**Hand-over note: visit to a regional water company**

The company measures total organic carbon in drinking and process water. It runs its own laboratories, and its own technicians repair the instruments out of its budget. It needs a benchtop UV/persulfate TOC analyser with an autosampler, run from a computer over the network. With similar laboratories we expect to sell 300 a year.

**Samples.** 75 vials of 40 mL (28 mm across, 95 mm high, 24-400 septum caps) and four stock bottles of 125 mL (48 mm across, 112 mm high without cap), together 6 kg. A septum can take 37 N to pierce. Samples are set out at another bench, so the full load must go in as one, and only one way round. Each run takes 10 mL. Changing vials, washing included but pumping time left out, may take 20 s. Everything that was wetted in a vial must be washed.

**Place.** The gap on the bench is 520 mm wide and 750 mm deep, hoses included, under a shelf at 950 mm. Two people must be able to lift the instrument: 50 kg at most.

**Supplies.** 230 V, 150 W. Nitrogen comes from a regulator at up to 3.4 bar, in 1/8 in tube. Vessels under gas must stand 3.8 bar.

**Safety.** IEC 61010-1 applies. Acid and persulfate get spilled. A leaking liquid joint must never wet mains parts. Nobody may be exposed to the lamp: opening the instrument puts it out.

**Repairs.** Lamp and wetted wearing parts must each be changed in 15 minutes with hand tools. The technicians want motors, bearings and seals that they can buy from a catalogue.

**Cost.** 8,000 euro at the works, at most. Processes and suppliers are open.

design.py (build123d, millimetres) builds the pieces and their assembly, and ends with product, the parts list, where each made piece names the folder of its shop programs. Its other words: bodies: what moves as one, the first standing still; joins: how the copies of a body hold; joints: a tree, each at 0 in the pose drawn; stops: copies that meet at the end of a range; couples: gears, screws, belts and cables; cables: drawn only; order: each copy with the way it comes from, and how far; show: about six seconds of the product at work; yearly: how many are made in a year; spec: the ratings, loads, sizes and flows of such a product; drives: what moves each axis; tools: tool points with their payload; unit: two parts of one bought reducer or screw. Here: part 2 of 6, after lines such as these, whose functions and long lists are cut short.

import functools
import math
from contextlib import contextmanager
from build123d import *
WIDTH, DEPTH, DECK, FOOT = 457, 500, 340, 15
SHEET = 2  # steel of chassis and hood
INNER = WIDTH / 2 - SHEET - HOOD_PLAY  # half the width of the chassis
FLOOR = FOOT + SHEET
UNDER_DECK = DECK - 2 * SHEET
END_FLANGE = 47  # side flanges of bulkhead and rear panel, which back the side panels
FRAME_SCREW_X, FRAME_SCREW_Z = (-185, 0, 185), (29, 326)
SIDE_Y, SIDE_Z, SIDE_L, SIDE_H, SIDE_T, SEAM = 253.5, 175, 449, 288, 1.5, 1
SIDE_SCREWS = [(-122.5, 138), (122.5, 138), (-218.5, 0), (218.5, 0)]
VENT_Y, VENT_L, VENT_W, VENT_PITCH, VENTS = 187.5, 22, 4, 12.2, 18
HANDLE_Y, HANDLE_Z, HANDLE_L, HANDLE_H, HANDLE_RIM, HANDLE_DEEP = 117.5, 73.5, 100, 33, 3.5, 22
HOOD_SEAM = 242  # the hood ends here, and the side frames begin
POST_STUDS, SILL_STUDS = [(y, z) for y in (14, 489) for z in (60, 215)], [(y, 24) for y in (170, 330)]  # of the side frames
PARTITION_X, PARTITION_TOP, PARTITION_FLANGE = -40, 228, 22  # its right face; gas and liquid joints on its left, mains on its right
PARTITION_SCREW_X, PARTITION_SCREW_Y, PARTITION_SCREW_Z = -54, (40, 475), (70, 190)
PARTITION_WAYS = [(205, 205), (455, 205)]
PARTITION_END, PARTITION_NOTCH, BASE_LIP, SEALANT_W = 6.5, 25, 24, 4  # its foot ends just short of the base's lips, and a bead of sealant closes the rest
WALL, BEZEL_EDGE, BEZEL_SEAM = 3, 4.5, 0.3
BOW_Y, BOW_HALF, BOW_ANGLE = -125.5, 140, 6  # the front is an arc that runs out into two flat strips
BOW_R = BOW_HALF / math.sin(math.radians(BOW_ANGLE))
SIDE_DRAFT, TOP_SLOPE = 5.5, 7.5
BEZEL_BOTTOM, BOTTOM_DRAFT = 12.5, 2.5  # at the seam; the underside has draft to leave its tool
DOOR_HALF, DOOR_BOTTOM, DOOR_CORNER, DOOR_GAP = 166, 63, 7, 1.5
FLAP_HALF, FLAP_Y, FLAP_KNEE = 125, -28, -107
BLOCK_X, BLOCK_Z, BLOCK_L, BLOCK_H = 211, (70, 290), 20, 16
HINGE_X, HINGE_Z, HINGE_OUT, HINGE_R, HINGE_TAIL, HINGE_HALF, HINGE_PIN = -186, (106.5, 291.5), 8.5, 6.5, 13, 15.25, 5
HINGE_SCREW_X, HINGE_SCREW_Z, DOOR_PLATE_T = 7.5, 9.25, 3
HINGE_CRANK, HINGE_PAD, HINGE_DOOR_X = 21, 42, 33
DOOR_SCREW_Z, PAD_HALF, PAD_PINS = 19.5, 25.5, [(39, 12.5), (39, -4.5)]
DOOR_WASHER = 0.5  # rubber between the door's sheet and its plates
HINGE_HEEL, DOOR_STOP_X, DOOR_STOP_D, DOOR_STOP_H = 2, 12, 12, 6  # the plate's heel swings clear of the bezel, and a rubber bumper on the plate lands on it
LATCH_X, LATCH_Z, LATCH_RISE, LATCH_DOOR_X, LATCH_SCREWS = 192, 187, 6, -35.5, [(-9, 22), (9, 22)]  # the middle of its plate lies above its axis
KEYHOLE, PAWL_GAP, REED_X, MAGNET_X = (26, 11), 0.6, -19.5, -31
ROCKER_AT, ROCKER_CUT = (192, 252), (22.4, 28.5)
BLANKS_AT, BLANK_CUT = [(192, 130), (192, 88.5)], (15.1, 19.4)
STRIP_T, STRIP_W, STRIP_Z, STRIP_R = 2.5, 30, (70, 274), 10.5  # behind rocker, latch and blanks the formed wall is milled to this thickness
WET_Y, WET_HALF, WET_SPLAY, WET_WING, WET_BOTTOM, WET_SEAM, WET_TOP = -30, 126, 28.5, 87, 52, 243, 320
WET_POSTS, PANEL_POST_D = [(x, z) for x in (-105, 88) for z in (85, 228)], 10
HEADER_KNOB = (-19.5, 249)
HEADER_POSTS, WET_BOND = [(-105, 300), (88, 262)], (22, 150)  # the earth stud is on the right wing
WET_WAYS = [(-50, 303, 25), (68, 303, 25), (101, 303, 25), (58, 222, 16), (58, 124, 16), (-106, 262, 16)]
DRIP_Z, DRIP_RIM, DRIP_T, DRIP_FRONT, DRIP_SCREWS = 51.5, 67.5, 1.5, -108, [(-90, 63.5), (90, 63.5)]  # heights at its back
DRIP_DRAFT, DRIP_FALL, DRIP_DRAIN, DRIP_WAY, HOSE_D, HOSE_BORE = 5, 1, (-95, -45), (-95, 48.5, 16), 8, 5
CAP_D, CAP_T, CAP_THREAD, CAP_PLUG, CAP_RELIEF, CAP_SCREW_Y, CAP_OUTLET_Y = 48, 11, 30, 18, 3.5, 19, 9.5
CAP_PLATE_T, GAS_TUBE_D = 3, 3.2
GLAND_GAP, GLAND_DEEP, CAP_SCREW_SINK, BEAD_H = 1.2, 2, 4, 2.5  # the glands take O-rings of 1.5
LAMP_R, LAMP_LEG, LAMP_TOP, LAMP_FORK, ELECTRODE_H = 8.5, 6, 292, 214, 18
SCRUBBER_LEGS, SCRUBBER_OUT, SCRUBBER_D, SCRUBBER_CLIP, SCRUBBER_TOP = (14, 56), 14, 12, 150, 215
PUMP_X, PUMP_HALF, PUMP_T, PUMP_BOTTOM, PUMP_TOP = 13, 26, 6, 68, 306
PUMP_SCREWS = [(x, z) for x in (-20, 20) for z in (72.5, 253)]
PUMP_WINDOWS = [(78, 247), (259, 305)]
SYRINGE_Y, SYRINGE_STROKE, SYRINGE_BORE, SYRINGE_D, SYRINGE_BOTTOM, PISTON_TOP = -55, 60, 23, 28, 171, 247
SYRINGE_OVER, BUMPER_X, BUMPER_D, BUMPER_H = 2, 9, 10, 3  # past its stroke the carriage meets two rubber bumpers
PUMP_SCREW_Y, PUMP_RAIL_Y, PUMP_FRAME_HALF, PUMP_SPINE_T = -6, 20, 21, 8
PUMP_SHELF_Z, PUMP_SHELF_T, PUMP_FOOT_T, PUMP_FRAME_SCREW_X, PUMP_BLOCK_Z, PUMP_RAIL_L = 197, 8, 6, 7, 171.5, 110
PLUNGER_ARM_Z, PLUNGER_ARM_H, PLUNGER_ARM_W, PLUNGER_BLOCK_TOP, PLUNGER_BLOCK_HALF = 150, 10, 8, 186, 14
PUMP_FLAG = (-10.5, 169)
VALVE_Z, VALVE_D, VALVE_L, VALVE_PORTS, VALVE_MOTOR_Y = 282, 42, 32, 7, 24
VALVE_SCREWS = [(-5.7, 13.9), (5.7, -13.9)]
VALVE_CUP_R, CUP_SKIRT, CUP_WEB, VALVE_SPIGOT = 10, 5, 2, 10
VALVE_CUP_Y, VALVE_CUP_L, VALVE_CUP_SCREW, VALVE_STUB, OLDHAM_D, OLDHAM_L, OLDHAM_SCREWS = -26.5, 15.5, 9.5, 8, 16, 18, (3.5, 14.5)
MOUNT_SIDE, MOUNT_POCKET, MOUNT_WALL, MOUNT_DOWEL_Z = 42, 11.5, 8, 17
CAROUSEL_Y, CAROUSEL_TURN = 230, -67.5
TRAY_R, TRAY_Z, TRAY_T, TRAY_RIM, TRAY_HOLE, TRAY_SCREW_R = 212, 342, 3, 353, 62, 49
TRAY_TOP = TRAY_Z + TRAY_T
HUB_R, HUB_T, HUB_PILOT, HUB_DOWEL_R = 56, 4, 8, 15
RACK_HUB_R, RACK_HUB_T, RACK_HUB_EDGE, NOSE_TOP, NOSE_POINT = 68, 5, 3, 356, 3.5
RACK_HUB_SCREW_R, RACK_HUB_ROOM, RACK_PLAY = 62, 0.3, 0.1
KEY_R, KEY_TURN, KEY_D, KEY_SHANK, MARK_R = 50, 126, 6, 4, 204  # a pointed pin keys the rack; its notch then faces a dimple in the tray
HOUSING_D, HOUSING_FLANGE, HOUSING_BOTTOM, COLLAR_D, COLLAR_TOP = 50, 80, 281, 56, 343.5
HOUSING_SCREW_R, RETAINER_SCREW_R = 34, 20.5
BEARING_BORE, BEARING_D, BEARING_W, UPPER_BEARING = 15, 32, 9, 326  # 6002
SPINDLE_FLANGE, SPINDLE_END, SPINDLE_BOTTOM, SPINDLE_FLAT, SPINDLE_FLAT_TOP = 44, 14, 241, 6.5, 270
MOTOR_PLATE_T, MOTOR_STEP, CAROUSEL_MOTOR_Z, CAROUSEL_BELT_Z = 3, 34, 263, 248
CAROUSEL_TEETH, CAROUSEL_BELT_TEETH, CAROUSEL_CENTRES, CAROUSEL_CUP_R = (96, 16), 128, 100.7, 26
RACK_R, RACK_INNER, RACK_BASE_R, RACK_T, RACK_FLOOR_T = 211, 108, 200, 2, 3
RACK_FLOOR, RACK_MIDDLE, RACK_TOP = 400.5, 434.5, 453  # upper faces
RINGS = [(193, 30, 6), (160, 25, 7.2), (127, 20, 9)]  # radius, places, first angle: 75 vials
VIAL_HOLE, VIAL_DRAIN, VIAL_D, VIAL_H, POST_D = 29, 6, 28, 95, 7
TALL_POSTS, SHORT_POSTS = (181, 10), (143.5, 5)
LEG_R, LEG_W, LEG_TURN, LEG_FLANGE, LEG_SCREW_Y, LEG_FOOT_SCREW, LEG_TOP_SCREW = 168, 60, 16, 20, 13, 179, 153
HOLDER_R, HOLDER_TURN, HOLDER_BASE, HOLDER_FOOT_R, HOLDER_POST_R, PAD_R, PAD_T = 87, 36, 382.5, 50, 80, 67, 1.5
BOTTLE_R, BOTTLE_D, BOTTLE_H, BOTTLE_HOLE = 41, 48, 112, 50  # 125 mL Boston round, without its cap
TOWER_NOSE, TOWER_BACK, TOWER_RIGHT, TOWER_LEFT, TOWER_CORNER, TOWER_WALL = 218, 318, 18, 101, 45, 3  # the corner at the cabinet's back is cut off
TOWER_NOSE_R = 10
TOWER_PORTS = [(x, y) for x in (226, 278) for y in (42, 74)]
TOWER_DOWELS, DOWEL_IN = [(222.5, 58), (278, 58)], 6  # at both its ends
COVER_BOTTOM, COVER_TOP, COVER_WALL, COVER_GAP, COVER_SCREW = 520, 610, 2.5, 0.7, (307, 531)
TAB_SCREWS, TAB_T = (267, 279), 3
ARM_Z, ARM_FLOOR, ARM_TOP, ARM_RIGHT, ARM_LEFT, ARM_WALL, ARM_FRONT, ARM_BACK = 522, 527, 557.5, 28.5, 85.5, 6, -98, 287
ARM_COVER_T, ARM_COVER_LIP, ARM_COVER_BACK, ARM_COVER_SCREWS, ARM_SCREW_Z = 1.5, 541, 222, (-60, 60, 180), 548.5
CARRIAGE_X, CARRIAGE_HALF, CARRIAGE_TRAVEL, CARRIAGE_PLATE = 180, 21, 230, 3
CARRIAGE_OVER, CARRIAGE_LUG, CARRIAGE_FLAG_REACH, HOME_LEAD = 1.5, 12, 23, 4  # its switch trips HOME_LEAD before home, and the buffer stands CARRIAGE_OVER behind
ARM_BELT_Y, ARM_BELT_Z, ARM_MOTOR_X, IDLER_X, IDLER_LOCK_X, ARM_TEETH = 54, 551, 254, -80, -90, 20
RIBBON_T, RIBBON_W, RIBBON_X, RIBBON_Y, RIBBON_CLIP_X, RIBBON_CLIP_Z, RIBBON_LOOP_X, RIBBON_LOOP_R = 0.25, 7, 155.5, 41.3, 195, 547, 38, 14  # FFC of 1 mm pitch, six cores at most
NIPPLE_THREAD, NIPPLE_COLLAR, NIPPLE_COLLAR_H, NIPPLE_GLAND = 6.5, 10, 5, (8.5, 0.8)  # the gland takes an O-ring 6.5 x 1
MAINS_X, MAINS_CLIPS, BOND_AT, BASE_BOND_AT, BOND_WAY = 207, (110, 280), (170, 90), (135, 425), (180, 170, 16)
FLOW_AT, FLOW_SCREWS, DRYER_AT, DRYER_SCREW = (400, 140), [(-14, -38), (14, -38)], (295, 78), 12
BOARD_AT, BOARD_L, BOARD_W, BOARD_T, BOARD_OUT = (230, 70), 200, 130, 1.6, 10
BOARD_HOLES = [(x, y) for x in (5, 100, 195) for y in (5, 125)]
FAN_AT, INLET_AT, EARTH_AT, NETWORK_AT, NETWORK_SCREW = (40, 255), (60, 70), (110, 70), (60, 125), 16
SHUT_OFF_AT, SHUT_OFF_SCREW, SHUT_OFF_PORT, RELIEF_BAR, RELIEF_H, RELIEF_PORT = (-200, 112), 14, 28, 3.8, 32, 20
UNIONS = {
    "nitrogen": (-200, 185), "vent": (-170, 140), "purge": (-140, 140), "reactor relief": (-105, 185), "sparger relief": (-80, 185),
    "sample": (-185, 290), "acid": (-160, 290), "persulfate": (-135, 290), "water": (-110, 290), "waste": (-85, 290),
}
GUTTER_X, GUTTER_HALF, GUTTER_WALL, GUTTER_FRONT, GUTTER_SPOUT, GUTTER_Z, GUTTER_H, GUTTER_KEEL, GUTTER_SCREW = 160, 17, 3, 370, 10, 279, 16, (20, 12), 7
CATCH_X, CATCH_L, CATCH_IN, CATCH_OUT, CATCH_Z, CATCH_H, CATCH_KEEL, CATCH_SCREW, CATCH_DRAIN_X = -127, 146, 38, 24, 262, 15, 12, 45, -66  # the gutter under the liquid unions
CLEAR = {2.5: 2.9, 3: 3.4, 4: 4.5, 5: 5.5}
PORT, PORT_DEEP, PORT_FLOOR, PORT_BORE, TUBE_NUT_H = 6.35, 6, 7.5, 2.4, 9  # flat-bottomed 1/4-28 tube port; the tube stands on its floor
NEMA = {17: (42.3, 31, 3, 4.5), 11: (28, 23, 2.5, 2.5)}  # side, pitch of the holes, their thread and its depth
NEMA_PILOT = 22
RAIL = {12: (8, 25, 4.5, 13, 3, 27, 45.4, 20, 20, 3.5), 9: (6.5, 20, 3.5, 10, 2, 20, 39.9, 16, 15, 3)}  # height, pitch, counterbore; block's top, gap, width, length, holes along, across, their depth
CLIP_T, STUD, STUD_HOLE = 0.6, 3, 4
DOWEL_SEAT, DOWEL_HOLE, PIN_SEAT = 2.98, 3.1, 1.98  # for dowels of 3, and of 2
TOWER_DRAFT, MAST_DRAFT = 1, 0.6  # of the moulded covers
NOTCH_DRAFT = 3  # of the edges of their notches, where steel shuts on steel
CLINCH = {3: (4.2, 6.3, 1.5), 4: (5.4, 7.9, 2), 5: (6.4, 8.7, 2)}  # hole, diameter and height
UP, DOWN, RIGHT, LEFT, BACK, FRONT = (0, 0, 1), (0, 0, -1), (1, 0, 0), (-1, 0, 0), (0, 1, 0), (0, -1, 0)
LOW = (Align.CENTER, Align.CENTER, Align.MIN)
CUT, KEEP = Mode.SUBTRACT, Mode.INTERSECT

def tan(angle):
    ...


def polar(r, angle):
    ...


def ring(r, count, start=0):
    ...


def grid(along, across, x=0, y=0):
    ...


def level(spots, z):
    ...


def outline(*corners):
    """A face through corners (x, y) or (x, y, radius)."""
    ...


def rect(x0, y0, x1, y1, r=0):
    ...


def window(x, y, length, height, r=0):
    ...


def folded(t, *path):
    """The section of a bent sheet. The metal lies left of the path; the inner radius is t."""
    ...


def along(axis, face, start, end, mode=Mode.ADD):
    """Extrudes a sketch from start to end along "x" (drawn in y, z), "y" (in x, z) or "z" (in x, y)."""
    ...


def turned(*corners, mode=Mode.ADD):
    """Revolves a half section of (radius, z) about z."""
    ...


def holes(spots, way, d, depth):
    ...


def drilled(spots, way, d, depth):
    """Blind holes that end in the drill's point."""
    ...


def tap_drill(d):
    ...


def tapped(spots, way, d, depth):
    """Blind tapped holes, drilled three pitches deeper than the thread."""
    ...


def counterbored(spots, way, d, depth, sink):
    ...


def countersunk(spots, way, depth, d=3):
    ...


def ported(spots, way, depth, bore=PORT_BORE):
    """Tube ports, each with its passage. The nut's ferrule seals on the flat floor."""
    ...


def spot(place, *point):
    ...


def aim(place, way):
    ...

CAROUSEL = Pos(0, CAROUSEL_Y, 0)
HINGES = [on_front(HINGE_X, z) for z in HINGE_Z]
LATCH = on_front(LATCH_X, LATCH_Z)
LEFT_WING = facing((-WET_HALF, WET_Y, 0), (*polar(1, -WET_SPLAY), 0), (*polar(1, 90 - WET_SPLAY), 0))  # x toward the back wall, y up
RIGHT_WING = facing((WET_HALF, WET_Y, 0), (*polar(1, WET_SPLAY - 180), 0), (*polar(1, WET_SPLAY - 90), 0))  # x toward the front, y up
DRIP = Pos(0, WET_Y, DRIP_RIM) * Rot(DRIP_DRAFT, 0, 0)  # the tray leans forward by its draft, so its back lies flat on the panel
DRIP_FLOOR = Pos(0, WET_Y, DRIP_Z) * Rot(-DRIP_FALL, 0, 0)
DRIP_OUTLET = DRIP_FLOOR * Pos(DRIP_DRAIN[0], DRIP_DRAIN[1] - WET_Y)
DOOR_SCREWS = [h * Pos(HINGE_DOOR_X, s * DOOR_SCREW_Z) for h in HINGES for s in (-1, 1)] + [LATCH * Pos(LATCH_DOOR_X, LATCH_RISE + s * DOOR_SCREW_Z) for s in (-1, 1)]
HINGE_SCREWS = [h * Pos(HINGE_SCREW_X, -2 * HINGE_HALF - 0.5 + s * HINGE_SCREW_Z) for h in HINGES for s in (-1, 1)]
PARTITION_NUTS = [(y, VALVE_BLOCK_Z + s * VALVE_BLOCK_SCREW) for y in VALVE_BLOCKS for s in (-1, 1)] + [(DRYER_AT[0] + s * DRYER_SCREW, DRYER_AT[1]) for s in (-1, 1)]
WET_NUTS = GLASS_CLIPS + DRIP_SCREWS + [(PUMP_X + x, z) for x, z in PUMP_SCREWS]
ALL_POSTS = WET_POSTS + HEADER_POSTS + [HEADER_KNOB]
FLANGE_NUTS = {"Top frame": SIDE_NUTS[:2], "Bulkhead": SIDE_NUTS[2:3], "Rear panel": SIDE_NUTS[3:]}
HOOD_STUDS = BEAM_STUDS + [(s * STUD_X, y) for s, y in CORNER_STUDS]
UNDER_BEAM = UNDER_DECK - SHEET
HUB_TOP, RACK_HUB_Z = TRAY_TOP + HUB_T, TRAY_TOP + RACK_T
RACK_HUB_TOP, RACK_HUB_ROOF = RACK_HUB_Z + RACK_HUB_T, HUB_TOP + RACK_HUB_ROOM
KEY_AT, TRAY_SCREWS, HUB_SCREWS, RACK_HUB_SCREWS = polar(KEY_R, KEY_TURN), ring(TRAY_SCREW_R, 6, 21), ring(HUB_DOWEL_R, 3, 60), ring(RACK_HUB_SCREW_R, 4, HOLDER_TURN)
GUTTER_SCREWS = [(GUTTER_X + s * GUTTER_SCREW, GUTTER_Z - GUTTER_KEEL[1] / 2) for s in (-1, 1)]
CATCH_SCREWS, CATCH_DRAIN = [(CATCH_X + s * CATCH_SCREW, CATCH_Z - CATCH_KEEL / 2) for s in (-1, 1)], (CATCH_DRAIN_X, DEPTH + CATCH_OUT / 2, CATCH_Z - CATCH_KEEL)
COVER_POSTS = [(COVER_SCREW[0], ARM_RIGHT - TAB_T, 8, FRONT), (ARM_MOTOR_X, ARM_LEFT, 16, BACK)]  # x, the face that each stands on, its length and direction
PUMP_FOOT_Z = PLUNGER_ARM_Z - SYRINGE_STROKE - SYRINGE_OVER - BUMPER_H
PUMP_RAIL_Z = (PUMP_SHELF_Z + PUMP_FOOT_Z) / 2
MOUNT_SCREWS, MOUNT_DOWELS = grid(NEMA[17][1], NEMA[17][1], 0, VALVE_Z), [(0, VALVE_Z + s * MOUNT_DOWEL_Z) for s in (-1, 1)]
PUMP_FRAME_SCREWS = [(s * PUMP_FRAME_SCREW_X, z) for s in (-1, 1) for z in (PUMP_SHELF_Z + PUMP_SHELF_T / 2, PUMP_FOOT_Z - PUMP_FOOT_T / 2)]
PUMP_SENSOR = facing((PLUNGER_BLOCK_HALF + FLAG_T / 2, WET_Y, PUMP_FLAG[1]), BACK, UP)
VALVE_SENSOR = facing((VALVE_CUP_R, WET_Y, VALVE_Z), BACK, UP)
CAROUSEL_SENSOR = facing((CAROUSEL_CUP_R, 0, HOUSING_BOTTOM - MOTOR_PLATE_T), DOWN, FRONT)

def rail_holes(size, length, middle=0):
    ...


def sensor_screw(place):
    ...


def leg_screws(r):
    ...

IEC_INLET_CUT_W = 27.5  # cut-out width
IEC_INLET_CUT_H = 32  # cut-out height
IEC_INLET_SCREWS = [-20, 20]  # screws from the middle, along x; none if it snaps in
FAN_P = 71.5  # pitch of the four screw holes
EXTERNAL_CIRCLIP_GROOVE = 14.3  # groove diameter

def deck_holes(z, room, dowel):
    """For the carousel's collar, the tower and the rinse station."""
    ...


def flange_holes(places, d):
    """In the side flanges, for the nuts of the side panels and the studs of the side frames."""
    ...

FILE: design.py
def end_panel(face, way):
    """Bulkhead or rear panel, with its flanges toward the cabinet's middle."""
    path = [(-INNER, face + way * END_FLANGE), (-INNER, face), (INNER, face), (INNER, face + way * END_FLANGE)]
    along("z", folded(SHEET, *path[::way]), FOOT, UNDER_DECK)
    holes([(x, face, z) for x in FRAME_SCREW_X for z in FRAME_SCREW_Z], (0, way, 0), CLEAR[4], SHEET)
    holes([(PARTITION_SCREW_X, face, z) for z in PARTITION_SCREW_Z], (0, way, 0), CLEAR[3], SHEET)
    holes([(DRIP_WAY[0], face, DRIP_WAY[1])], (0, way, 0), DRIP_WAY[2], SHEET)
    flange_holes([(y, z) for y, z in POST_STUDS if abs(y - face) < END_FLANGE], STUD_HOLE)


def make_bulkhead():
    with BuildPart() as panel:
        end_panel(0, 1)
        along("y", rect(PUMP_X - 25, PUMP_WINDOWS[0][0] - 3, PUMP_X + 25, PUMP_WINDOWS[1][1] + 3, 3), 0, SHEET, CUT)
        for x, z, d in WET_WAYS + [(*ROCKER_AT, 25), BOND_WAY]:
            holes([(x, 0, z)], BACK, d, SHEET)
        holes([(x, 0, z) for x, z in ALL_POSTS + [BOND_AT]] + [(s * BLOCK_X, 0, z) for s in (-1, 1) for z in BLOCK_Z], BACK, CLEAR[4], SHEET)
        flange_holes(FLANGE_NUTS["Bulkhead"], CLINCH[3][0])
    return panel.part


def make_rear_panel():
    with BuildPart() as panel:
        end_panel(DEPTH, -1)
        with BuildSketch(Plane.XZ.offset(-DEPTH)):
            for row in range(-4, 5):  # the fan's grille
                with Locations((FAN_AT[0], FAN_AT[1] + 8 * row)):
                    SlotOverall(round(2 * math.sqrt(38**2 - (8 * row) ** 2)) - 4, 5)
            with Locations(INLET_AT):
                RectangleRounded(IEC_INLET_CUT_W, IEC_INLET_CUT_H, 1)  # IEC 60320 C14
            with Locations(NETWORK_AT):
                RectangleRounded(17, 15, 1)  # RJ45
            with Locations((GUTTER_X, GUTTER_Z + GUTTER_H / 2)):
                RectangleRounded(2 * GUTTER_HALF + 1, GUTTER_H + 1, 0.5)
            with Locations((CATCH_X, CATCH_Z + CATCH_H / 2)):
                RectangleRounded(CATCH_L + 1, CATCH_H + 1, 0.5)
        extrude(amount=SHEET, mode=CUT)
        flange_holes(FLANGE_NUTS["Rear panel"], CLINCH[3][0])
        holes([(INLET_AT[0] + x, DEPTH, INLET_AT[1]) for x in IEC_INLET_SCREWS], FRONT, CLINCH[3][0], SHEET)
        holes([(NETWORK_AT[0] + s * NETWORK_SCREW, DEPTH, NETWORK_AT[1]) for s in (-1, 1)], FRONT, CLEAR[3], SHEET)
        holes([(SHUT_OFF_AT[0], DEPTH, SHUT_OFF_AT[1] + s * SHUT_OFF_SCREW) for s in (-1, 1)], FRONT, CLEAR[3], SHEET)
        holes([(x, DEPTH, z) for x, z in grid(FAN_P, FAN_P, *FAN_AT) + [EARTH_AT] + GUTTER_SCREWS + CATCH_SCREWS], FRONT, CLEAR[4], SHEET)
        holes([(x, DEPTH, z) for x, z in UNIONS.values()], FRONT, 10.5, SHEET)
    return panel.part


def make_partition():
    edge = PARTITION_X - PARTITION_FLANGE
    with BuildPart() as wall:
        along("z", folded(SHEET, (edge, SHEET), (PARTITION_X, SHEET), (PARTITION_X, DEPTH - SHEET), (edge, DEPTH - SHEET)), FLOOR + PARTITION_NOTCH, PARTITION_TOP)
        along("y", folded(SHEET, (edge, FLOOR), (PARTITION_X, FLOOR), (PARTITION_X, PARTITION_TOP)), PARTITION_END, DEPTH - PARTITION_END)
        holes([(PARTITION_SCREW_X, y, FLOOR) for y in PARTITION_SCREW_Y], UP, CLEAR[3], SHEET)
        holes([(PARTITION_SCREW_X, y, z) for y in (SHEET, DEPTH - 2 * SHEET) for z in PARTITION_SCREW_Z], BACK, CLINCH[3][0], SHEET)
        holes([(PARTITION_X, y, z) for y, z in PARTITION_WAYS], LEFT, 25, SHEET)
        holes([(PARTITION_X, BOARD_AT[0] + x, BOARD_AT[1] + y) for x, y in BOARD_HOLES], LEFT, 4.2, SHEET)
        holes([(PARTITION_X, y, z) for y, z in PARTITION_NUTS], LEFT, CLINCH[3][0], SHEET)
        holes([(PARTITION_X, FLOW_AT[0] - x, FLOW_AT[1] + y) for x, y in FLOW_SCREWS], LEFT, CLEAR[4], SHEET)
    return wall.part


def make_partition_seal():  # laid on the mains side along the foot and up both ends; its section is drawn square
    lip, top, inner = FOOT + BASE_LIP, FLOOR + PARTITION_NOTCH + SEALANT_W, PARTITION_END + SEALANT_W
    end = [(inner, FLOOR + 2 * SHEET + SEALANT_W, 2), (inner, top), (SHEET, top), (SHEET, lip), (2 * SHEET, lip), (2 * SHEET, FLOOR, SHEET)]
    with BuildPart() as bead:
        along("x", outline(*end, *[(DEPTH - p[0], *p[1:]) for p in end[::-1]]), PARTITION_X, PARTITION_X + SEALANT_W)
    return bead.part


def side_opening():
    return window(SIDE_Y, SIDE_Z, SIDE_L + 2 * SEAM, SIDE_H + 2 * SEAM, 3)


def make_hood():
    half, low = WIDTH / 2, HOOD_SEAM + SEAM / 2
    with BuildPart() as hood:
        along("y", folded(SHEET, (half, low), (half, DECK), (-half, DECK), (-half, low)), 0, DEPTH)
        along("x", side_opening(), -half, half, CUT)
        deck_holes(DECK, 0, DOWEL_HOLE)
        holes(level(HOOD_STUDS, DECK), DOWN, STUD, SHEET)
        countersunk([spot(CAROUSEL, *p, DECK) for p in ring(HOUSING_SCREW_R, 6)], DOWN, SHEET)
    return hood.part


def make_side_frame():  # the same on both sides, but for the way its studs point
    with BuildPart() as frame:
        along("x", rect(0, FOOT, DEPTH, HOOD_SEAM - SEAM / 2), -SHEET / 2, SHEET / 2)
        along("x", side_opening(), -SHEET, SHEET, CUT)
        holes([(-SHEET / 2, y, z) for y, z in POST_STUDS + SILL_STUDS], RIGHT, STUD, SHEET)
    return frame.part


def make_drain_gutter():  # under the rinse station's screws, nipple and hose, it leads a leak out of the cabinet, past the mains
    back, top, inside = DEPTH + GUTTER_SPOUT, GUTTER_Z + GUTTER_H, GUTTER_HALF - GUTTER_WALL
    with BuildPart() as gutter:
        along("z", rect(-GUTTER_HALF, GUTTER_FRONT, GUTTER_HALF, back), GUTTER_Z, top)
        along("z", rect(-inside, GUTTER_FRONT + GUTTER_WALL, inside, back + 10, 5.5), GUTTER_Z + GUTTER_WALL, top, CUT)
        along("z", rect(-GUTTER_HALF, DEPTH - SHEET - GUTTER_KEEL[0], GUTTER_HALF, DEPTH - SHEET), GUTTER_Z - GUTTER_KEEL[1], GUTTER_Z)
        tapped([(x - GUTTER_X, DEPTH - SHEET, z) for x, z in GUTTER_SCREWS], FRONT, 4, 12)
    return gutter.part


def union_gutter_plan(inset, r):
    return rect(CATCH_X - CATCH_L / 2 + inset, DEPTH - CATCH_IN + inset, CATCH_X + CATCH_L / 2 - inset, DEPTH + CATCH_OUT - inset, r)


def make_union_gutter():  # it reaches through the rear panel, under both ends of the five liquid unions, and drains outside by a hose
    floor, top = CATCH_Z + GUTTER_WALL, CATCH_Z + CATCH_H
    with BuildPart() as gutter:
        along("z", union_gutter_plan(0, 2), CATCH_Z - CATCH_KEEL, top)
        along("z", rect(-WIDTH, 0, 0, DEPTH), CATCH_Z - CATCH_KEEL, CATCH_Z, CUT)
        along("z", union_gutter_plan(GUTTER_WALL, 5.5), floor, top, CUT)
        holes([CATCH_DRAIN], UP, PORT, NIPPLE_THREAD + 2)
        holes([CATCH_DRAIN], UP, tap_drill(PORT), CATCH_KEEL + GUTTER_WALL)
        tapped([(x, DEPTH, z) for x, z in CATCH_SCREWS], BACK, 4, 12)
    return gutter.part


def make_side_panel():
    with BuildPart() as panel:
        with BuildSketch():
            RectangleRounded(SIDE_L, SIDE_H, 2)
            with GridLocations(2 * VENT_Y, VENT_PITCH, 2, VENTS):
                SlotOverall(VENT_L, VENT_W, mode=CUT)
            with Locations((-HANDLE_Y, HANDLE_Z), (HANDLE_Y, HANDLE_Z)):
                RectangleRounded(HANDLE_L - 2 * HANDLE_RIM, HANDLE_H - 2 * HANDLE_RIM, 1, mode=CUT)
        extrude(amount=SIDE_T)
        holes(level(SIDE_SCREWS, 0), UP, CLEAR[3], SIDE_T)
    return panel.part


@functools.cache
def bezel_skin(inset, back=10):
    """The body that bezel and door are cut from, inset below their outer face."""
    r, side = BOW_R - inset, WIDTH / 2 - inset
    tx, ty = polar(r, 90 - BOW_ANGLE)[0], BOW_Y + BOW_R - polar(r, BOW_ANGLE)[0]
    cx = (side + tan(SIDE_DRAFT) * (ty - tx * tan(BOW_ANGLE))) / (1 - tan(SIDE_DRAFT) * tan(BOW_ANGLE))
    cy, rear = ty + (cx - tx) * tan(BOW_ANGLE), side + back * tan(SIDE_DRAFT)
    with BuildPart() as skin:
        with BuildSketch():
            with BuildLine():
                ThreePointArc((-tx, ty), (0, BOW_Y + inset), (tx, ty))
                Polyline((tx, ty), (cx, cy), (rear, back), (-rear, back), (-cx, cy), (-tx, ty))
            make_face()
        extrude(amount=DECK + 10)
        ends = (back, BOW_Y - 5)
        side_view = [(y, BEZEL_BOTTOM + inset - y * tan(BOTTOM_DRAFT)) for y in ends] + [(y, DECK - inset + y * tan(TOP_SLOPE)) for y in ends[::-1]]
        along("x", outline(*side_view), -WIDTH, WIDTH, KEEP)
        fillet([e for e in skin.edges() if e.center().Y < back - 1 and abs(abs(e.center().X) - tx) > 0.1], BEZEL_EDGE - inset)
    return skin.part


def door_plan(gap):
    half, flap = DOOR_HALF + gap, FLAP_HALF + gap
    return outline((-half, BOW_Y - 20), (half, BOW_Y - 20), (half, FLAP_KNEE + gap / 4, 12 + gap), (flap, FLAP_Y + gap, 5 + gap), (-flap, FLAP_Y + gap, 5 + gap), (-half, FLAP_KNEE + gap / 4, 12 + gap))


def door_front(gap):
    half, r = DOOR_HALF + gap, DOOR_CORNER + gap
    return outline((-half, DOOR_BOTTOM - gap, r), (half, DOOR_BOTTOM - gap, r), (half, DECK + 20), (-half, DECK + 20))


def door_room(gap):
    with BuildPart() as room:
        along("z", door_plan(gap), 0, DECK + 10)
        along("y", door_front(gap), BOW_Y - 10, 0, KEEP)
    return room.part


def strip_windows():
    return [window(*ROCKER_AT, *ROCKER_CUT, 1.6), window(LATCH_X, LATCH_Z, *KEYHOLE, 2), *[window(*at, *BLANK_CUT, 1.6) for at in BLANKS_AT]]


def strip_seat():
    return LATCH * Pos(0, -LATCH_Z, -STRIP_T) * rect(-STRIP_W / 2, STRIP_Z[0], STRIP_W / 2, STRIP_Z[1], STRIP_R)


def make_bezel():
    with BuildPart() as bezel:
        add(bezel_skin(0))
        add(bezel_skin(WALL), mode=CUT)
        along("z", rect(-WIDTH, -BEZEL_SEAM, WIDTH, 20), 0, DECK + 20, CUT)
        add(door_room(DOOR_GAP), mode=CUT)
        extrude(strip_seat(), WALL, dir=aim(LATCH, DOWN), mode=CUT)
        for cut_out in strip_windows():
            along("y", cut_out, BOW_Y, FLAP_KNEE + 5, CUT)
        holes([spot(p, 0, 0, 1) for p in HINGE_SCREWS], aim(HINGES[0], DOWN), CLEAR[4], WALL + 2)
    return bezel.part


def make_door():
    with BuildPart() as door:
        add(bezel_skin(DOOR_WASHER))
        add(bezel_skin(DOOR_WASHER + WALL), mode=CUT)
        add(door_room(0), mode=KEEP)
        for place in DOOR_SCREWS:
            holes([spot(place, 0, 0, 1)], aim(place, DOWN), CLEAR[4], WALL + 2)
    return door.part


def make_bezel_block():  # glued inside the bezel's side, it takes a screw from behind
    wall = WIDTH / 2 - WALL - BLOCK_X
    with BuildPart() as block:
        along("z", outline((-8, 0), (-8, -BLOCK_L), (wall - BLOCK_L * tan(SIDE_DRAFT), -BLOCK_L), (wall, 0)), -BLOCK_H / 2, BLOCK_H / 2)
        drilled([(0, 0, 0)], FRONT, 5, 10)
    return block.part


def make_hinge_plate():
    top = HINGE_OUT + HINGE_R
    with BuildPart() as plate:
        along("y", folded(DOOR_PLATE_T, (HINGE_HEEL, top), (HINGE_CRANK, top), (HINGE_CRANK, 0), (HINGE_PAD, 0)), -HINGE_HALF, HINGE_HALF)
        along("z", rect(HINGE_CRANK + 2 * DOOR_PLATE_T + 0.5, -PAD_HALF, HINGE_PAD, PAD_HALF, 3), 0, DOOR_PLATE_T)
        holes([(HINGE_SCREW_X, s * HINGE_SCREW_Z, top) for s in (-1, 1)] + [(HINGE_DOOR_X, s * DOOR_SCREW_Z, 0) for s in (-1, 1)], UP, CLEAR[4], DOOR_PLATE_T)
        holes(level(PAD_PINS, 0), UP, PIN_SEAT, DOOR_PLATE_T)
    return plate.part


def make_latch_plate():
    with BuildPart() as plate:
        along("z", rect(LATCH_DOOR_X - 10, LATCH_RISE - PAD_HALF, LATCH_DOOR_X + 12, LATCH_RISE + PAD_HALF, 5), 0, DOOR_PLATE_T)
        along("z", rect(LATCH_DOOR_X, LATCH_RISE - 21.5, 17, LATCH_RISE + 21.5, 4), 0, DOOR_PLATE_T)
        along("z", window(0, 0, *KEYHOLE, 2), 0, DOOR_PLATE_T, CUT)
        holes([(LATCH_DOOR_X, LATCH_RISE + s * DOOR_SCREW_Z, 0) for s in (-1, 1)], UP, CLEAR[4], DOOR_PLATE_T)
        holes(level(LATCH_SCREWS, 0), UP, 3, DOOR_PLATE_T)
    return plate.part


# ======== Wet bay ========

def wet_wall(bottom, top, posts):
    """The niche between two heights: a back wall with two splayed wings."""
    dx, dy = polar(WET_WING, WET_SPLAY - 90)
    along("z", folded(SHEET, (-WET_HALF - dx, WET_Y + dy), (-WET_HALF, WET_Y), (WET_HALF, WET_Y), (WET_HALF + dx, WET_Y + dy)), bottom, top)
    for low, high in PUMP_WINDOWS:
        along("y", rect(PUMP_X - 22.5, low, PUMP_X + 22.5, high, 1), WET_Y, WET_Y + SHEET, CUT)
    for x, z, d in WET_WAYS + [(*p, CLEAR[4]) for p in posts] + [(*p, CLINCH[3][0]) for p in WET_NUTS]:
        if bottom < z < top:
            holes([(x, WET_Y, z)], BACK, d, SHEET)


def make_wet_panel():
    with BuildPart() as panel:
        wet_wall(WET_BOTTOM, WET_SEAM - SEAM / 2, WET_POSTS)
        holes([spot(LEFT_WING, -s, SCRUBBER_CLIP, 0) for s in SCRUBBER_LEGS], aim(LEFT_WING, DOWN), CLINCH[3][0], SHEET)
        holes([spot(RIGHT_WING, *WET_BOND, 0)], aim(RIGHT_WING, DOWN), CLEAR[4], SHEET)
    return panel.part


def make_wet_header():
    with BuildPart() as header:
        wet_wall(WET_SEAM + SEAM / 2, WET_TOP, HEADER_POSTS + [HEADER_KNOB])
    return header.part


def make_panel_post():
    return post(PANEL_POST_D, -WET_Y - SHEET, 4)


def drip_body(wall, above=0):
    """The pan, filled, inset below its outer face. Its rim lies at z = 0 and its back at y = 0."""
    back, front, deep, grow = WET_HALF - 2, DOOR_HALF - 3, DRIP_FRONT - WET_Y, above * tan(DRIP_DRAFT) - wall
    rim = outline((back, 0, 12), (-back, 0, 12), (-front, deep, 12), (front, deep, 12))
    with BuildPart() as body:
        extrude(Plane.XY.offset(above) * Face(rim.outer_wire().offset_2d(grow) if grow else rim.outer_wire()), above + DRIP_RIM - DRIP_Z + 2, dir=DOWN, taper=DRIP_DRAFT)
        split(bisect_by=Plane(DRIP.inverse() * DRIP_FLOOR * Pos(0, 0, wall)))
        fillet(body.faces().filter_by(GeomType.PLANE).sort_by(SortBy.AREA)[-2].edges(), 2 + DRIP_T - wall)
    return body.part


def make_drip_tray():  # a closed pan of 150 mL, whose floor falls to a drain
    local = DRIP.inverse()
    with BuildPart() as tray:
        add(drip_body(0))
        add(drip_body(DRIP_T, 1), mode=CUT)
        holes([spot(local, x, WET_Y + 1, z) for x, z in DRIP_SCREWS], aim(local, FRONT), CLEAR[3], DRIP_T + 2)
        holes([spot(local * DRIP_OUTLET, 0, 0, -1)], aim(local * DRIP_OUTLET, UP), HOSE_BORE, DRIP_T + 2)
    return tray.part


CAP_GLASS = [(-LAMP_R, LAMP_LEG), (LAMP_R, LAMP_LEG), (0, GAS_TUBE_D)]  # place and diameter of the lamp's two legs and the gas tube
CAP_SCREWS = [(0, s * CAP_SCREW_Y) for s in (-1, 1)]

def make_reactor_cap():
    r = CAP_THREAD / 2  # M30 x 2; an O-ring lies in the thread's relief
    with BuildPart() as cap:
        turned((0, -CAP_PLUG), (r - 1.5, -CAP_PLUG), (r, 1.5 - CAP_PLUG), (r, -CAP_RELIEF), (r - 1.5, -CAP_RELIEF), (r - 1.5, 0), (CAP_D / 2, 0), (CAP_D / 2, CAP_T - 0.5), (CAP_D / 2 - 0.5, CAP_T), (0, CAP_T))
        for x, d in CAP_GLASS:
            holes([(x, 0, CAP_T)], DOWN, d + 0.3, CAP_T + CAP_PLUG)
            holes([(x, 0, CAP_T)], DOWN, d + 2 * GLAND_GAP, GLAND_DEEP)  # its O-ring is squeezed against the glass by the gland's wall
        ported([(0, CAP_OUTLET_Y, CAP_T)], DOWN, CAP_T + CAP_PLUG)
        counterbored(level(CAP_SCREWS, 0), UP, 3, CAP_T, CAP_SCREW_SINK)
    return cap.part


def make_cap_plate():  # it lies flat on the cap and only keeps the O-rings in their glands
    with BuildPart() as plate:
        Cylinder(CAP_D / 2 - 0.5, CAP_PLATE_T, align=LOW)
        for x, d in CAP_GLASS:
            holes([(x, 0, 0)], UP, d + 0.4, CAP_PLATE_T)
        holes([(0, CAP_OUTLET_Y, 0)], UP, 10, CAP_PLATE_T)  # round the outlet's nut
        holes(level(CAP_SCREWS, 0), UP, 3, CAP_PLATE_T)
    return plate.part


# ======== Syringe pump and selector valve ========

def plunger_slot():
    half = PLUNGER_ARM_W / 2 + 1
    return rect(-half, PLUNGER_ARM_Z - SYRINGE_STROKE - SYRINGE_OVER - 2, half, PLUNGER_ARM_Z + PLUNGER_ARM_H + 2, 2.5)


def make_pump_plate():
    front = WET_Y - PUMP_T
    with BuildPart() as plate:
        along("y", rect(-PUMP_HALF, PUMP_BOTTOM, PUMP_HALF, PUMP_TOP, 2), front, WET_Y)
        along("y", plunger_slot(), front, WET_Y, CUT)
        holes([(x, front, z) for x, z in PUMP_SCREWS], BACK, CLEAR[3], PUMP_T)
        counterbored([(x, front, z) for x, z in PUMP_FRAME_SCREWS], BACK, 3, PUMP_T, 3.2)
        counterbored([(x, front, z) for x, z in MOUNT_SCREWS], BACK, 3, PUMP_T, 4)
        holes([(0, front, VALVE_Z)], BACK, VALVE_SPIGOT, PUMP_T)
        holes([(x, front, z) for x, z in MOUNT_DOWELS], BACK, DOWEL_SEAT, PUMP_T)
        holes([(x, WET_Y, VALVE_Z + z) for x, z in VALVE_SCREWS] + [sensor_screw(PUMP_SENSOR), sensor_screw(VALVE_SENSOR)], FRONT, 3, PUMP_T)
    return plate.part


def pump_bridge(t):
    """A plate between the pump's front plate and its spine, tapped in both ends."""
    along("z", rect(-PUMP_FRAME_HALF, WET_Y, PUMP_FRAME_HALF, PUMP_RAIL_Y), 0, t)
    for y, way in ((WET_Y, BACK), (PUMP_RAIL_Y, FRONT)):
        tapped([(s * PUMP_FRAME_SCREW_X, y, t / 2) for s in (-1, 1)], way, 3, 7)


def make_pump_shelf():
    with BuildPart() as shelf:
        pump_bridge(PUMP_SHELF_T)
        holes([(0, PUMP_SCREW_Y, 0)], UP, NEMA_PILOT + 0.1, PUMP_SHELF_T)  # NEMA 17
        counterbored(level(grid(NEMA[17][1], NEMA[17][1], 0, PUMP_SCREW_Y), 0), UP, 3, PUMP_SHELF_T, 3.5)
    return shelf.part


def make_pump_foot():
    with BuildPart() as foot:
        pump_bridge(PUMP_FOOT_T)
    return foot.part


def make_pump_spine():
    with BuildPart() as spine:
        along("y", rect(-PUMP_FRAME_HALF, PUMP_FOOT_Z - PUMP_FOOT_T, PUMP_FRAME_HALF, PUMP_SHELF_Z + PUMP_SHELF_T), PUMP_RAIL_Y, PUMP_RAIL_Y + PUMP_SPINE_T)
        holes([(x, PUMP_RAIL_Y, z) for x, z in PUMP_FRAME_SCREWS], BACK, CLEAR[3], PUMP_SPINE_T)
        holes([(0, PUMP_RAIL_Y, z) for z in rail_holes(12, PUMP_RAIL_L, PUMP_RAIL_Z)], BACK, 3, PUMP_SPINE_T)
    return spine.part


def make_plunger_carriage():
    face, front, half = PUMP_RAIL_Y - RAIL[12][3], PUMP_SCREW_Y - 12, PLUNGER_ARM_W / 2
    with BuildPart() as carriage:
        along("z", rect(-PLUNGER_BLOCK_HALF, front, PLUNGER_BLOCK_HALF, face), PLUNGER_ARM_Z, PLUNGER_BLOCK_TOP)
        arm = [(half, SYRINGE_Y - 7, 2), (half, front, 5.5), (PLUNGER_BLOCK_HALF, front), (PLUNGER_BLOCK_HALF, face)]
        along("z", outline(*arm, *[(-p[0], *p[1:]) for p in arm[::-1]]), PLUNGER_ARM_Z, PLUNGER_ARM_Z + PLUNGER_ARM_H)
        holes([(0, PUMP_SCREW_Y, PLUNGER_BLOCK_TOP)], DOWN, 10.4, PLUNGER_BLOCK_TOP - PLUNGER_ARM_Z)
        tapped([(x, PUMP_SCREW_Y + y, PLUNGER_BLOCK_TOP) for x, y in ring(8, 2, 90)], DOWN, 3, 6)
        holes([(0, SYRINGE_Y, PLUNGER_ARM_Z)], UP, CLEAR[3], PLUNGER_ARM_H)
        holes([(x, face, z) for x, z in grid(RAIL[12][8], RAIL[12][7], 0, PUMP_BLOCK_Z)], FRONT, CLEAR[3], face - front + 6)
        holes([(x, front + 3, z) for x, z in grid(RAIL[12][8], RAIL[12][7], 0, PUMP_BLOCK_Z)], FRONT, 6, 9)
        tapped([(PLUNGER_BLOCK_HALF, *PUMP_FLAG)], LEFT, 3, 5)
    return carriage.part


def index_cup(r, hub, bore, length, marks, screw):
    """A skirt that runs through a slotted optical switch, with a hole at each of the angles in marks, on a hub with a set screw."""
    turned((r - 0.3, 0), (r + 0.5, 0), (r + 0.5, CUP_SKIRT + CUP_WEB), (hub / 2, CUP_SKIRT + CUP_WEB), (hub / 2, length - 0.5), (hub / 2 - 0.5, length), (0, length), (0, CUP_SKIRT), (r - 0.5, CUP_SKIRT), (r - 0.5, 0.2))
    drilled([(0, 0, CUP_SKIRT)], UP, *bore)
    for x, y in (polar(1, angle) for angle in marks):
        holes([(x * (r + 1), y * (r + 1), 2.5)], (-x, -y, 0), 1.5, 2)
    holes([(hub / 2, 0, screw)], LEFT, 3, hub / 2)


def make_valve_coupling():  # a hole for each port, and one between two of them that tells which is the first
    end = VALVE_CUP_L + VALVE_STUB
    with BuildPart() as cup:
        index_cup(VALVE_CUP_R, 15, (5, 8), VALVE_CUP_L, [*range(0, 360, 45), 22.5], VALVE_CUP_SCREW)
        turned((0, VALVE_CUP_L), (2.49, VALVE_CUP_L), (2.49, end - 0.5), (2, end), (0, end))  # takes the Oldham coupling
        along("z", rect(2, -3, 3, 3), VALVE_CUP_L + 1, end, CUT)
    return cup.part


def mount_pocket():
    return rect(WET_Y - 12, VALVE_Z - MOUNT_POCKET, VALVE_MOTOR_Y - MOUNT_WALL, VALVE_Z + MOUNT_POCKET, 5.5)


def make_valve_mount():  # dowelled to the pump's plate, it centres the motor by its pilot; the couplings are reached from the right
    length = VALVE_MOTOR_Y - WET_Y
    with BuildPart() as mount:
        along("y", window(0, VALVE_Z, MOUNT_SIDE, MOUNT_SIDE), WET_Y, VALVE_MOTOR_Y)
        along("x", mount_pocket(), -MOUNT_POCKET, MOUNT_SIDE, CUT)
        holes([(0, VALVE_MOTOR_Y, VALVE_Z)], FRONT, NEMA_PILOT + 0.1, MOUNT_WALL + 6)  # NEMA 17
        holes([(x, WET_Y, z) for x, z in MOUNT_SCREWS], BACK, CLEAR[3], length)
        drilled([(x, WET_Y, z) for x, z in MOUNT_DOWELS], BACK, DOWEL_HOLE, 5)
    return mount.part


# ======== Carousel ========

def post(d, length, thread):
    with BuildPart() as body:
        Cylinder(d / 2, length, align=LOW)
        chamfer(body.edges().filter_by(GeomType.CIRCLE), 0.3)
        tapped([(0, 0, 0)], UP, thread, 8)
        tapped([(0, 0, length)], DOWN, thread, 8)
    return body.part


def make_bearing_housing():  # both bearings go in from below, into one bore
    seat, lip, top = BEARING_D / 2, BEARING_D / 2 - 2, UPPER_BEARING + BEARING_W
    with BuildPart() as housing:
        turned((seat + 0.4, HOUSING_BOTTOM), (HOUSING_D / 2 - 0.5, HOUSING_BOTTOM), (HOUSING_D / 2, HOUSING_BOTTOM + 0.5), (HOUSING_D / 2, UNDER_BEAM - 7), (HOUSING_FLANGE / 2 - 0.5, UNDER_BEAM - 7), (HOUSING_FLANGE / 2, UNDER_BEAM - 6.5),
               (HOUSING_FLANGE / 2, UNDER_BEAM), (COLLAR_D / 2, UNDER_BEAM), (COLLAR_D / 2, COLLAR_TOP - 1), (COLLAR_D / 2 - 1, COLLAR_TOP), (SPINDLE_FLANGE / 2 + 1.3, COLLAR_TOP), (SPINDLE_FLANGE / 2 + 1, COLLAR_TOP - 0.3),
               (SPINDLE_FLANGE / 2 + 1, top + 3), (lip, top + 3), (lip, top), (seat, top), (seat, HOUSING_BOTTOM + 0.4))
        holes(level(ring(HOUSING_SCREW_R, 6), UNDER_BEAM), DOWN, 3, 7)
        tapped(level(ring(RETAINER_SCREW_R, 4, 45), HOUSING_BOTTOM), UP, 3, 7)
    return housing.part


def make_bearing_spacer():  # between the outer rings
    r, length = BEARING_D / 2 - 0.1, UPPER_BEARING - HOUSING_BOTTOM - BEARING_W
    with BuildPart() as spacer:
        turned((r - 1.9, 0), (r - 0.3, 0), (r, 0.3), (r, length - 0.3), (r - 0.3, length), (r - 1.9, length))
    return spacer.part


def make_spindle():  # its pointed nose centres hub plate and rack
    seat, end, shoulder = BEARING_BORE / 2 + 0.005, SPINDLE_END / 2 - 0.01, UPPER_BEARING + BEARING_W
    groove, pilot = EXTERNAL_CIRCLIP_GROOVE / 2, HUB_PILOT / 2 - 0.02
    with BuildPart() as spindle:
        turned((0, SPINDLE_BOTTOM), (end - 0.8, SPINDLE_BOTTOM), (end, SPINDLE_BOTTOM + 0.8), (end, HOUSING_BOTTOM - 4), (seat, HOUSING_BOTTOM - 3), (seat, HOUSING_BOTTOM - 1.1), (groove, HOUSING_BOTTOM - 1.1),
               (groove, HOUSING_BOTTOM), (seat, HOUSING_BOTTOM), (seat, shoulder), (9.5, shoulder), (9.5, TRAY_TOP - 6), (SPINDLE_FLANGE / 2, TRAY_TOP - 6), (SPINDLE_FLANGE / 2, TRAY_TOP),
               (pilot, TRAY_TOP), (pilot, NOSE_TOP - NOSE_POINT), (1.5, NOSE_TOP), (0, NOSE_TOP))
        holes([spot(Rot(0, 0, CAROUSEL_TURN), *p, TRAY_TOP) for p in HUB_SCREWS], DOWN, 4, 6)
        holes([(*polar(HUB_DOWEL_R, CAROUSEL_TURN), TRAY_TOP)], DOWN, DOWEL_SEAT, 6)
        along("z", rect(-SPINDLE_END, -5, -SPINDLE_FLAT, 5), SPINDLE_BOTTOM, SPINDLE_FLAT_TOP, CUT)  # for the set screws of pulley and cup
    return spindle.part


def make_motor_plate():  # holds the lower bearing in and carries the motor in slots
    low, high = CAROUSEL_MOTOR_Z - MOTOR_PLATE_T, HOUSING_BOTTOM - MOTOR_PLATE_T
    with BuildPart() as plate:
        along("x", folded(MOTOR_PLATE_T, (-28, high), (MOTOR_STEP, high), (MOTOR_STEP, low), (CAROUSEL_CENTRES + 26, low)), -30, 30)
        holes([(0, 0, high)], UP, BEARING_D - 4, MOTOR_PLATE_T)
        holes(level(ring(RETAINER_SCREW_R, 4, 45), high), UP, CLEAR[3], MOTOR_PLATE_T)
        holes([sensor_screw(CAROUSEL_SENSOR)], UP, 3, MOTOR_PLATE_T)
        with BuildSketch(Plane.XY.offset(low)):
            with Locations((0, CAROUSEL_CENTRES)):
                SlotCenterToCenter(4, NEMA_PILOT + 0.4, rotation=90)  # NEMA 17
                with GridLocations(NEMA[17][1], NEMA[17][1], 2, 2):
                    SlotCenterToCenter(4, CLEAR[3], rotation=90)
        extrude(amount=MOTOR_PLATE_T, mode=CUT)
    return plate.part


def make_carousel_cup():  # a hole for each place of the outer ring, by which the count of steps is checked, and one more for home
    pitch = 360 // RINGS[0][1]
    with BuildPart() as cup:
        index_cup(CAROUSEL_CUP_R, 24, (SPINDLE_END, 8), 12.5, [*range(0, 360, pitch), pitch / 2], 9.7)
    return cup.part


def make_tray():
    with BuildPart() as tray:
        revolve(Plane.XZ * folded(TRAY_T, (TRAY_HOLE / 2, TRAY_Z), (TRAY_R, TRAY_Z), (TRAY_R, TRAY_RIM)), Axis.Z)
        countersunk(level(TRAY_SCREWS, TRAY_Z), UP, TRAY_T)
        holes([(*KEY_AT, TRAY_Z)], UP, KEY_SHANK + 0.2, TRAY_T)
        drilled([(*polar(MARK_R, KEY_TURN), TRAY_TOP)], DOWN, 3, 0.6)
    return tray.part


def holder_feet(turn=0):
    return ring(HOLDER_FOOT_R, 4, 45 + turn)


def make_hub_plate():
    with BuildPart() as plate:
        Cylinder(HUB_R, HUB_T, align=LOW)
        holes([(0, 0, 0)], UP, HUB_PILOT, HUB_T)
        holes([(HUB_DOWEL_R, 0, 0)], UP, DOWEL_HOLE, HUB_T)
        holes([(*KEY_AT, 0)], UP, KEY_SHANK - 0.02, HUB_T)
        holes(level(TRAY_SCREWS, 0), UP, 3, HUB_T)
        countersunk(level(HUB_SCREWS, HUB_T), DOWN, HUB_T, 4)
    return plate.part


def make_rack_hub():  # screwed to the rack's base, it carries the bottle holder and drops over the spindle's nose and the key pin
    r, bore, room = RACK_HUB_R, (HUB_PILOT + RACK_PLAY) / 2, HUB_R + 1
    with BuildPart() as hub:
        turned((room, RACK_HUB_Z), (r, RACK_HUB_Z), (r, RACK_HUB_TOP - RACK_HUB_EDGE), (r - RACK_HUB_EDGE, RACK_HUB_TOP), (bore, RACK_HUB_TOP), (bore, RACK_HUB_ROOF), (room, RACK_HUB_ROOF))
        holes([(*KEY_AT, RACK_HUB_TOP)], DOWN, KEY_D + 2 * RACK_PLAY, RACK_HUB_T)
        holes(level(RACK_HUB_SCREWS, RACK_HUB_Z), UP, 3, RACK_HUB_T)
        countersunk(level(holder_feet(HOLDER_TURN), RACK_HUB_ROOF), UP, RACK_HUB_T)
    return hub.part


def make_rack_base():
    with BuildPart() as base:
        Cylinder(RACK_BASE_R, RACK_T, align=LOW)
        holes([(0, 0, 0)], UP, 2 * HUB_R + 2, RACK_T)
        along("z", Rot(0, 0, KEY_TURN) * outline((RACK_BASE_R - 6, 0, 1), (RACK_BASE_R + 1, -5), (RACK_BASE_R + 1, 5)), 0, RACK_T, CUT)  # the mark
        countersunk(level(leg_screws(LEG_FOOT_SCREW) + RACK_HUB_SCREWS, 0), UP, RACK_T)
    return base.part


def make_rack_leg():
    low, high = TRAY_TOP + RACK_T, RACK_FLOOR - RACK_FLOOR_T - RACK_T
    with BuildPart() as leg:
        along("y", folded(RACK_T, (LEG_R - LEG_FLANGE, high), (LEG_R - RACK_T, high), (LEG_R - RACK_T, low), (LEG_R + LEG_FLANGE - RACK_T, low)), -LEG_W / 2, LEG_W / 2)
        holes([(r, s * LEG_SCREW_Y, z) for r, z in ((LEG_FOOT_SCREW, low), (LEG_TOP_SCREW, high)) for s in (-1, 1)], UP, CLEAR[3], RACK_T)
    return leg.part


def rack_plate(t, hole):
    """A ring with a hole at each of the 75 places."""
    Cylinder(RACK_R, t, align=LOW)
    holes([(0, 0, 0)], UP, 2 * RACK_INNER, t)
    holes(level([p for row in RINGS for p in ring(*row)], 0), UP, hole, t)


def make_rack_floor():
    with BuildPart() as plate:
        rack_plate(RACK_FLOOR_T, VIAL_DRAIN)
        holes(level(ring(*TALL_POSTS) + ring(*SHORT_POSTS), 0), UP, CLEAR[3], RACK_FLOOR_T)
        holes(level(leg_screws(LEG_TOP_SCREW), 0), UP, 3, RACK_FLOOR_T)
    return plate.part


def make_rack_middle():
    with BuildPart() as plate:
        rack_plate(RACK_T, VIAL_HOLE)
        holes(level(ring(*TALL_POSTS), 0), UP, CLEAR[3], RACK_T)
        countersunk(level(ring(*SHORT_POSTS), RACK_T), DOWN, RACK_T)
    return plate.part


def make_rack_top():
    with BuildPart() as plate:
        rack_plate(RACK_T, VIAL_HOLE)
        countersunk(level(ring(*TALL_POSTS), RACK_T), DOWN, RACK_T)
    return plate.part


def make_rack_post():
    return post(POST_D, RACK_MIDDLE - RACK_T - RACK_FLOOR, 3)


def make_rack_spacer():
    length = RACK_TOP - RACK_T - RACK_MIDDLE
    with BuildPart() as spacer:
        Cylinder(POST_D / 2, length, align=LOW)
        chamfer(spacer.edges().filter_by(GeomType.CIRCLE), 0.3)
        holes([(0, 0, 0)], UP, CLEAR[3], length)
    return spacer.part


def make_holder_base():
    with BuildPart() as plate:
        Cylinder(HOLDER_R, RACK_T, align=LOW)
        holes(level(ring(HOLDER_POST_R, 4), 0), UP, CLEAR[3], RACK_T)
        countersunk(level(holder_feet(), RACK_T), DOWN, RACK_T)
    return plate.part


def make_holder_top():
    with BuildPart() as plate:
        Cylinder(HOLDER_R, RACK_T, align=LOW)
        holes(level(ring(BOTTLE_R, 4), 0), UP, BOTTLE_HOLE, RACK_T)
        countersunk(level(ring(HOLDER_POST_R, 4), RACK_T), DOWN, RACK_T)
    return plate.part


def make_holder_pad():
    with BuildPart() as pad:
        Cylinder(PAD_R, PAD_T, align=LOW)
    return pad.part


def make_holder_post():
    return post(POST_D, RACK_MIDDLE - RACK_T - HOLDER_BASE, 3)


def make_holder_foot():
    return post(POST_D, HOLDER_BASE - RACK_T - RACK_HUB_TOP, 3)


# ======== Tower and arm ========

def tower_plan(grow):
    r, cut = 4 + grow, TOWER_CORNER + grow * (2 - math.sqrt(2))
    nose, back, right, left = TOWER_NOSE - grow, TOWER_BACK + grow, TOWER_RIGHT - grow, TOWER_LEFT + grow
    return outline((nose, right, TOWER_NOSE_R + grow), (back, right, r), (back, left - cut, r), (back - cut, left, r), (nose, left, TOWER_NOSE_R + grow))


def tower_section():
    with BuildSketch() as section:
        add(tower_plan(0))
        add(tower_plan(-TOWER_WALL), mode=CUT)
        add(rect(TOWER_PORTS[2][0] - TOWER_WALL / 2, TOWER_RIGHT + 1, TOWER_PORTS[2][0] + TOWER_WALL / 2, TOWER_PORTS[3][1] + 20))
        for x, y in TOWER_PORTS[:2]:
            add(rect(TOWER_NOSE + 1, y - 2, x, y + 2))
        with Locations(*TOWER_DOWELS):
            Circle(4)
        with Locations(*TOWER_PORTS):
            Circle(5)
            Circle(tap_drill(5) / 2, mode=CUT)
    return section.sketch.face()


def make_tower():  # an extrusion with four screw ports and two bosses for dowels
    with BuildPart() as tower:
        along("z", tower_section(), 0, ARM_Z - DECK)
        holes(level(TOWER_PORTS, 0), UP, 5, 14)
        holes(level(TOWER_PORTS, ARM_Z - DECK), DOWN, 5, 14)
        for z, way in ((0, UP), (ARM_Z - DECK, DOWN)):
            drilled(level(TOWER_DOWELS, z), way, DOWEL_SEAT, DOWEL_IN + 1)
    return tower.part


def tower_cover_body(wall):
    with BuildPart() as body:
        extrude(Plane.XY.offset(COVER_BOTTOM) * tower_plan(COVER_GAP + COVER_WALL - wall), COVER_TOP - COVER_BOTTOM - wall, dir=UP, taper=TOWER_DRAFT)
        fillet(body.edges().group_by(Axis.Z)[-1], COVER_WALL + 1.5 - wall)
    return body.part


def tower_cover_notch():  # the arm passes through it
    half, top = (ARM_LEFT - ARM_RIGHT) / 2 + ARM_COVER_T + 0.8, ARM_TOP + ARM_COVER_T + 1.5
    edge = [(half + (top - COVER_BOTTOM) * tan(NOTCH_DRAFT), COVER_BOTTOM), (half, top, 4)]
    return Pos((ARM_LEFT + ARM_RIGHT) / 2, 0) * outline(*edge, *[(-p[0], *p[1:]) for p in edge[::-1]])


def tower_cover_shell():
    with BuildPart() as shell:
        add(tower_cover_body(0))
        add(tower_cover_body(COVER_WALL), mode=CUT)
        along("x", tower_cover_notch(), TOWER_NOSE - 5, TOWER_NOSE + 4, CUT)
    return shell.part


def make_tower_cover():
    with BuildPart() as cover:
        add(tower_cover_shell())
        for x, face, length, way in COVER_POSTS:
            holes([(x, face + way[1] * (length - 1), COVER_SCREW[1])], way, CLEAR[3], COVER_WALL + 2)
    return cover.part


def make_cover_tab():  # reaches from the arm's root to the cover's screw
    x, z = COVER_SCREW
    with BuildPart() as tab:
        along("y", rect(ARM_BACK - 26, z - 7, x + 6, z + 7, 3), ARM_RIGHT - TAB_T, ARM_RIGHT)
        holes([(x, ARM_RIGHT, z)], FRONT, 3, TAB_T)
        holes([(x, ARM_RIGHT, z) for x in TAB_SCREWS], FRONT, CLEAR[3], TAB_T)
    return tab.part


def arm_section():
    right, left = ARM_RIGHT + ARM_WALL, ARM_LEFT - ARM_WALL
    return outline((ARM_RIGHT, ARM_Z, 1), (ARM_LEFT, ARM_Z, 1), (ARM_LEFT, ARM_TOP, 1.6), (left, ARM_TOP), (left, ARM_FLOOR), (right, ARM_FLOOR), (right, ARM_TOP), (ARM_RIGHT, ARM_TOP, 1.6))


ARM_SLOT = (RIBBON_X - CARRIAGE_TRAVEL - 2, CARRIAGE_X + CARRIAGE_HALF + CARRIAGE_OVER + 2)
IDLER_SLOT = (IDLER_LOCK_X, ARM_BELT_Y, 8, 4.6)
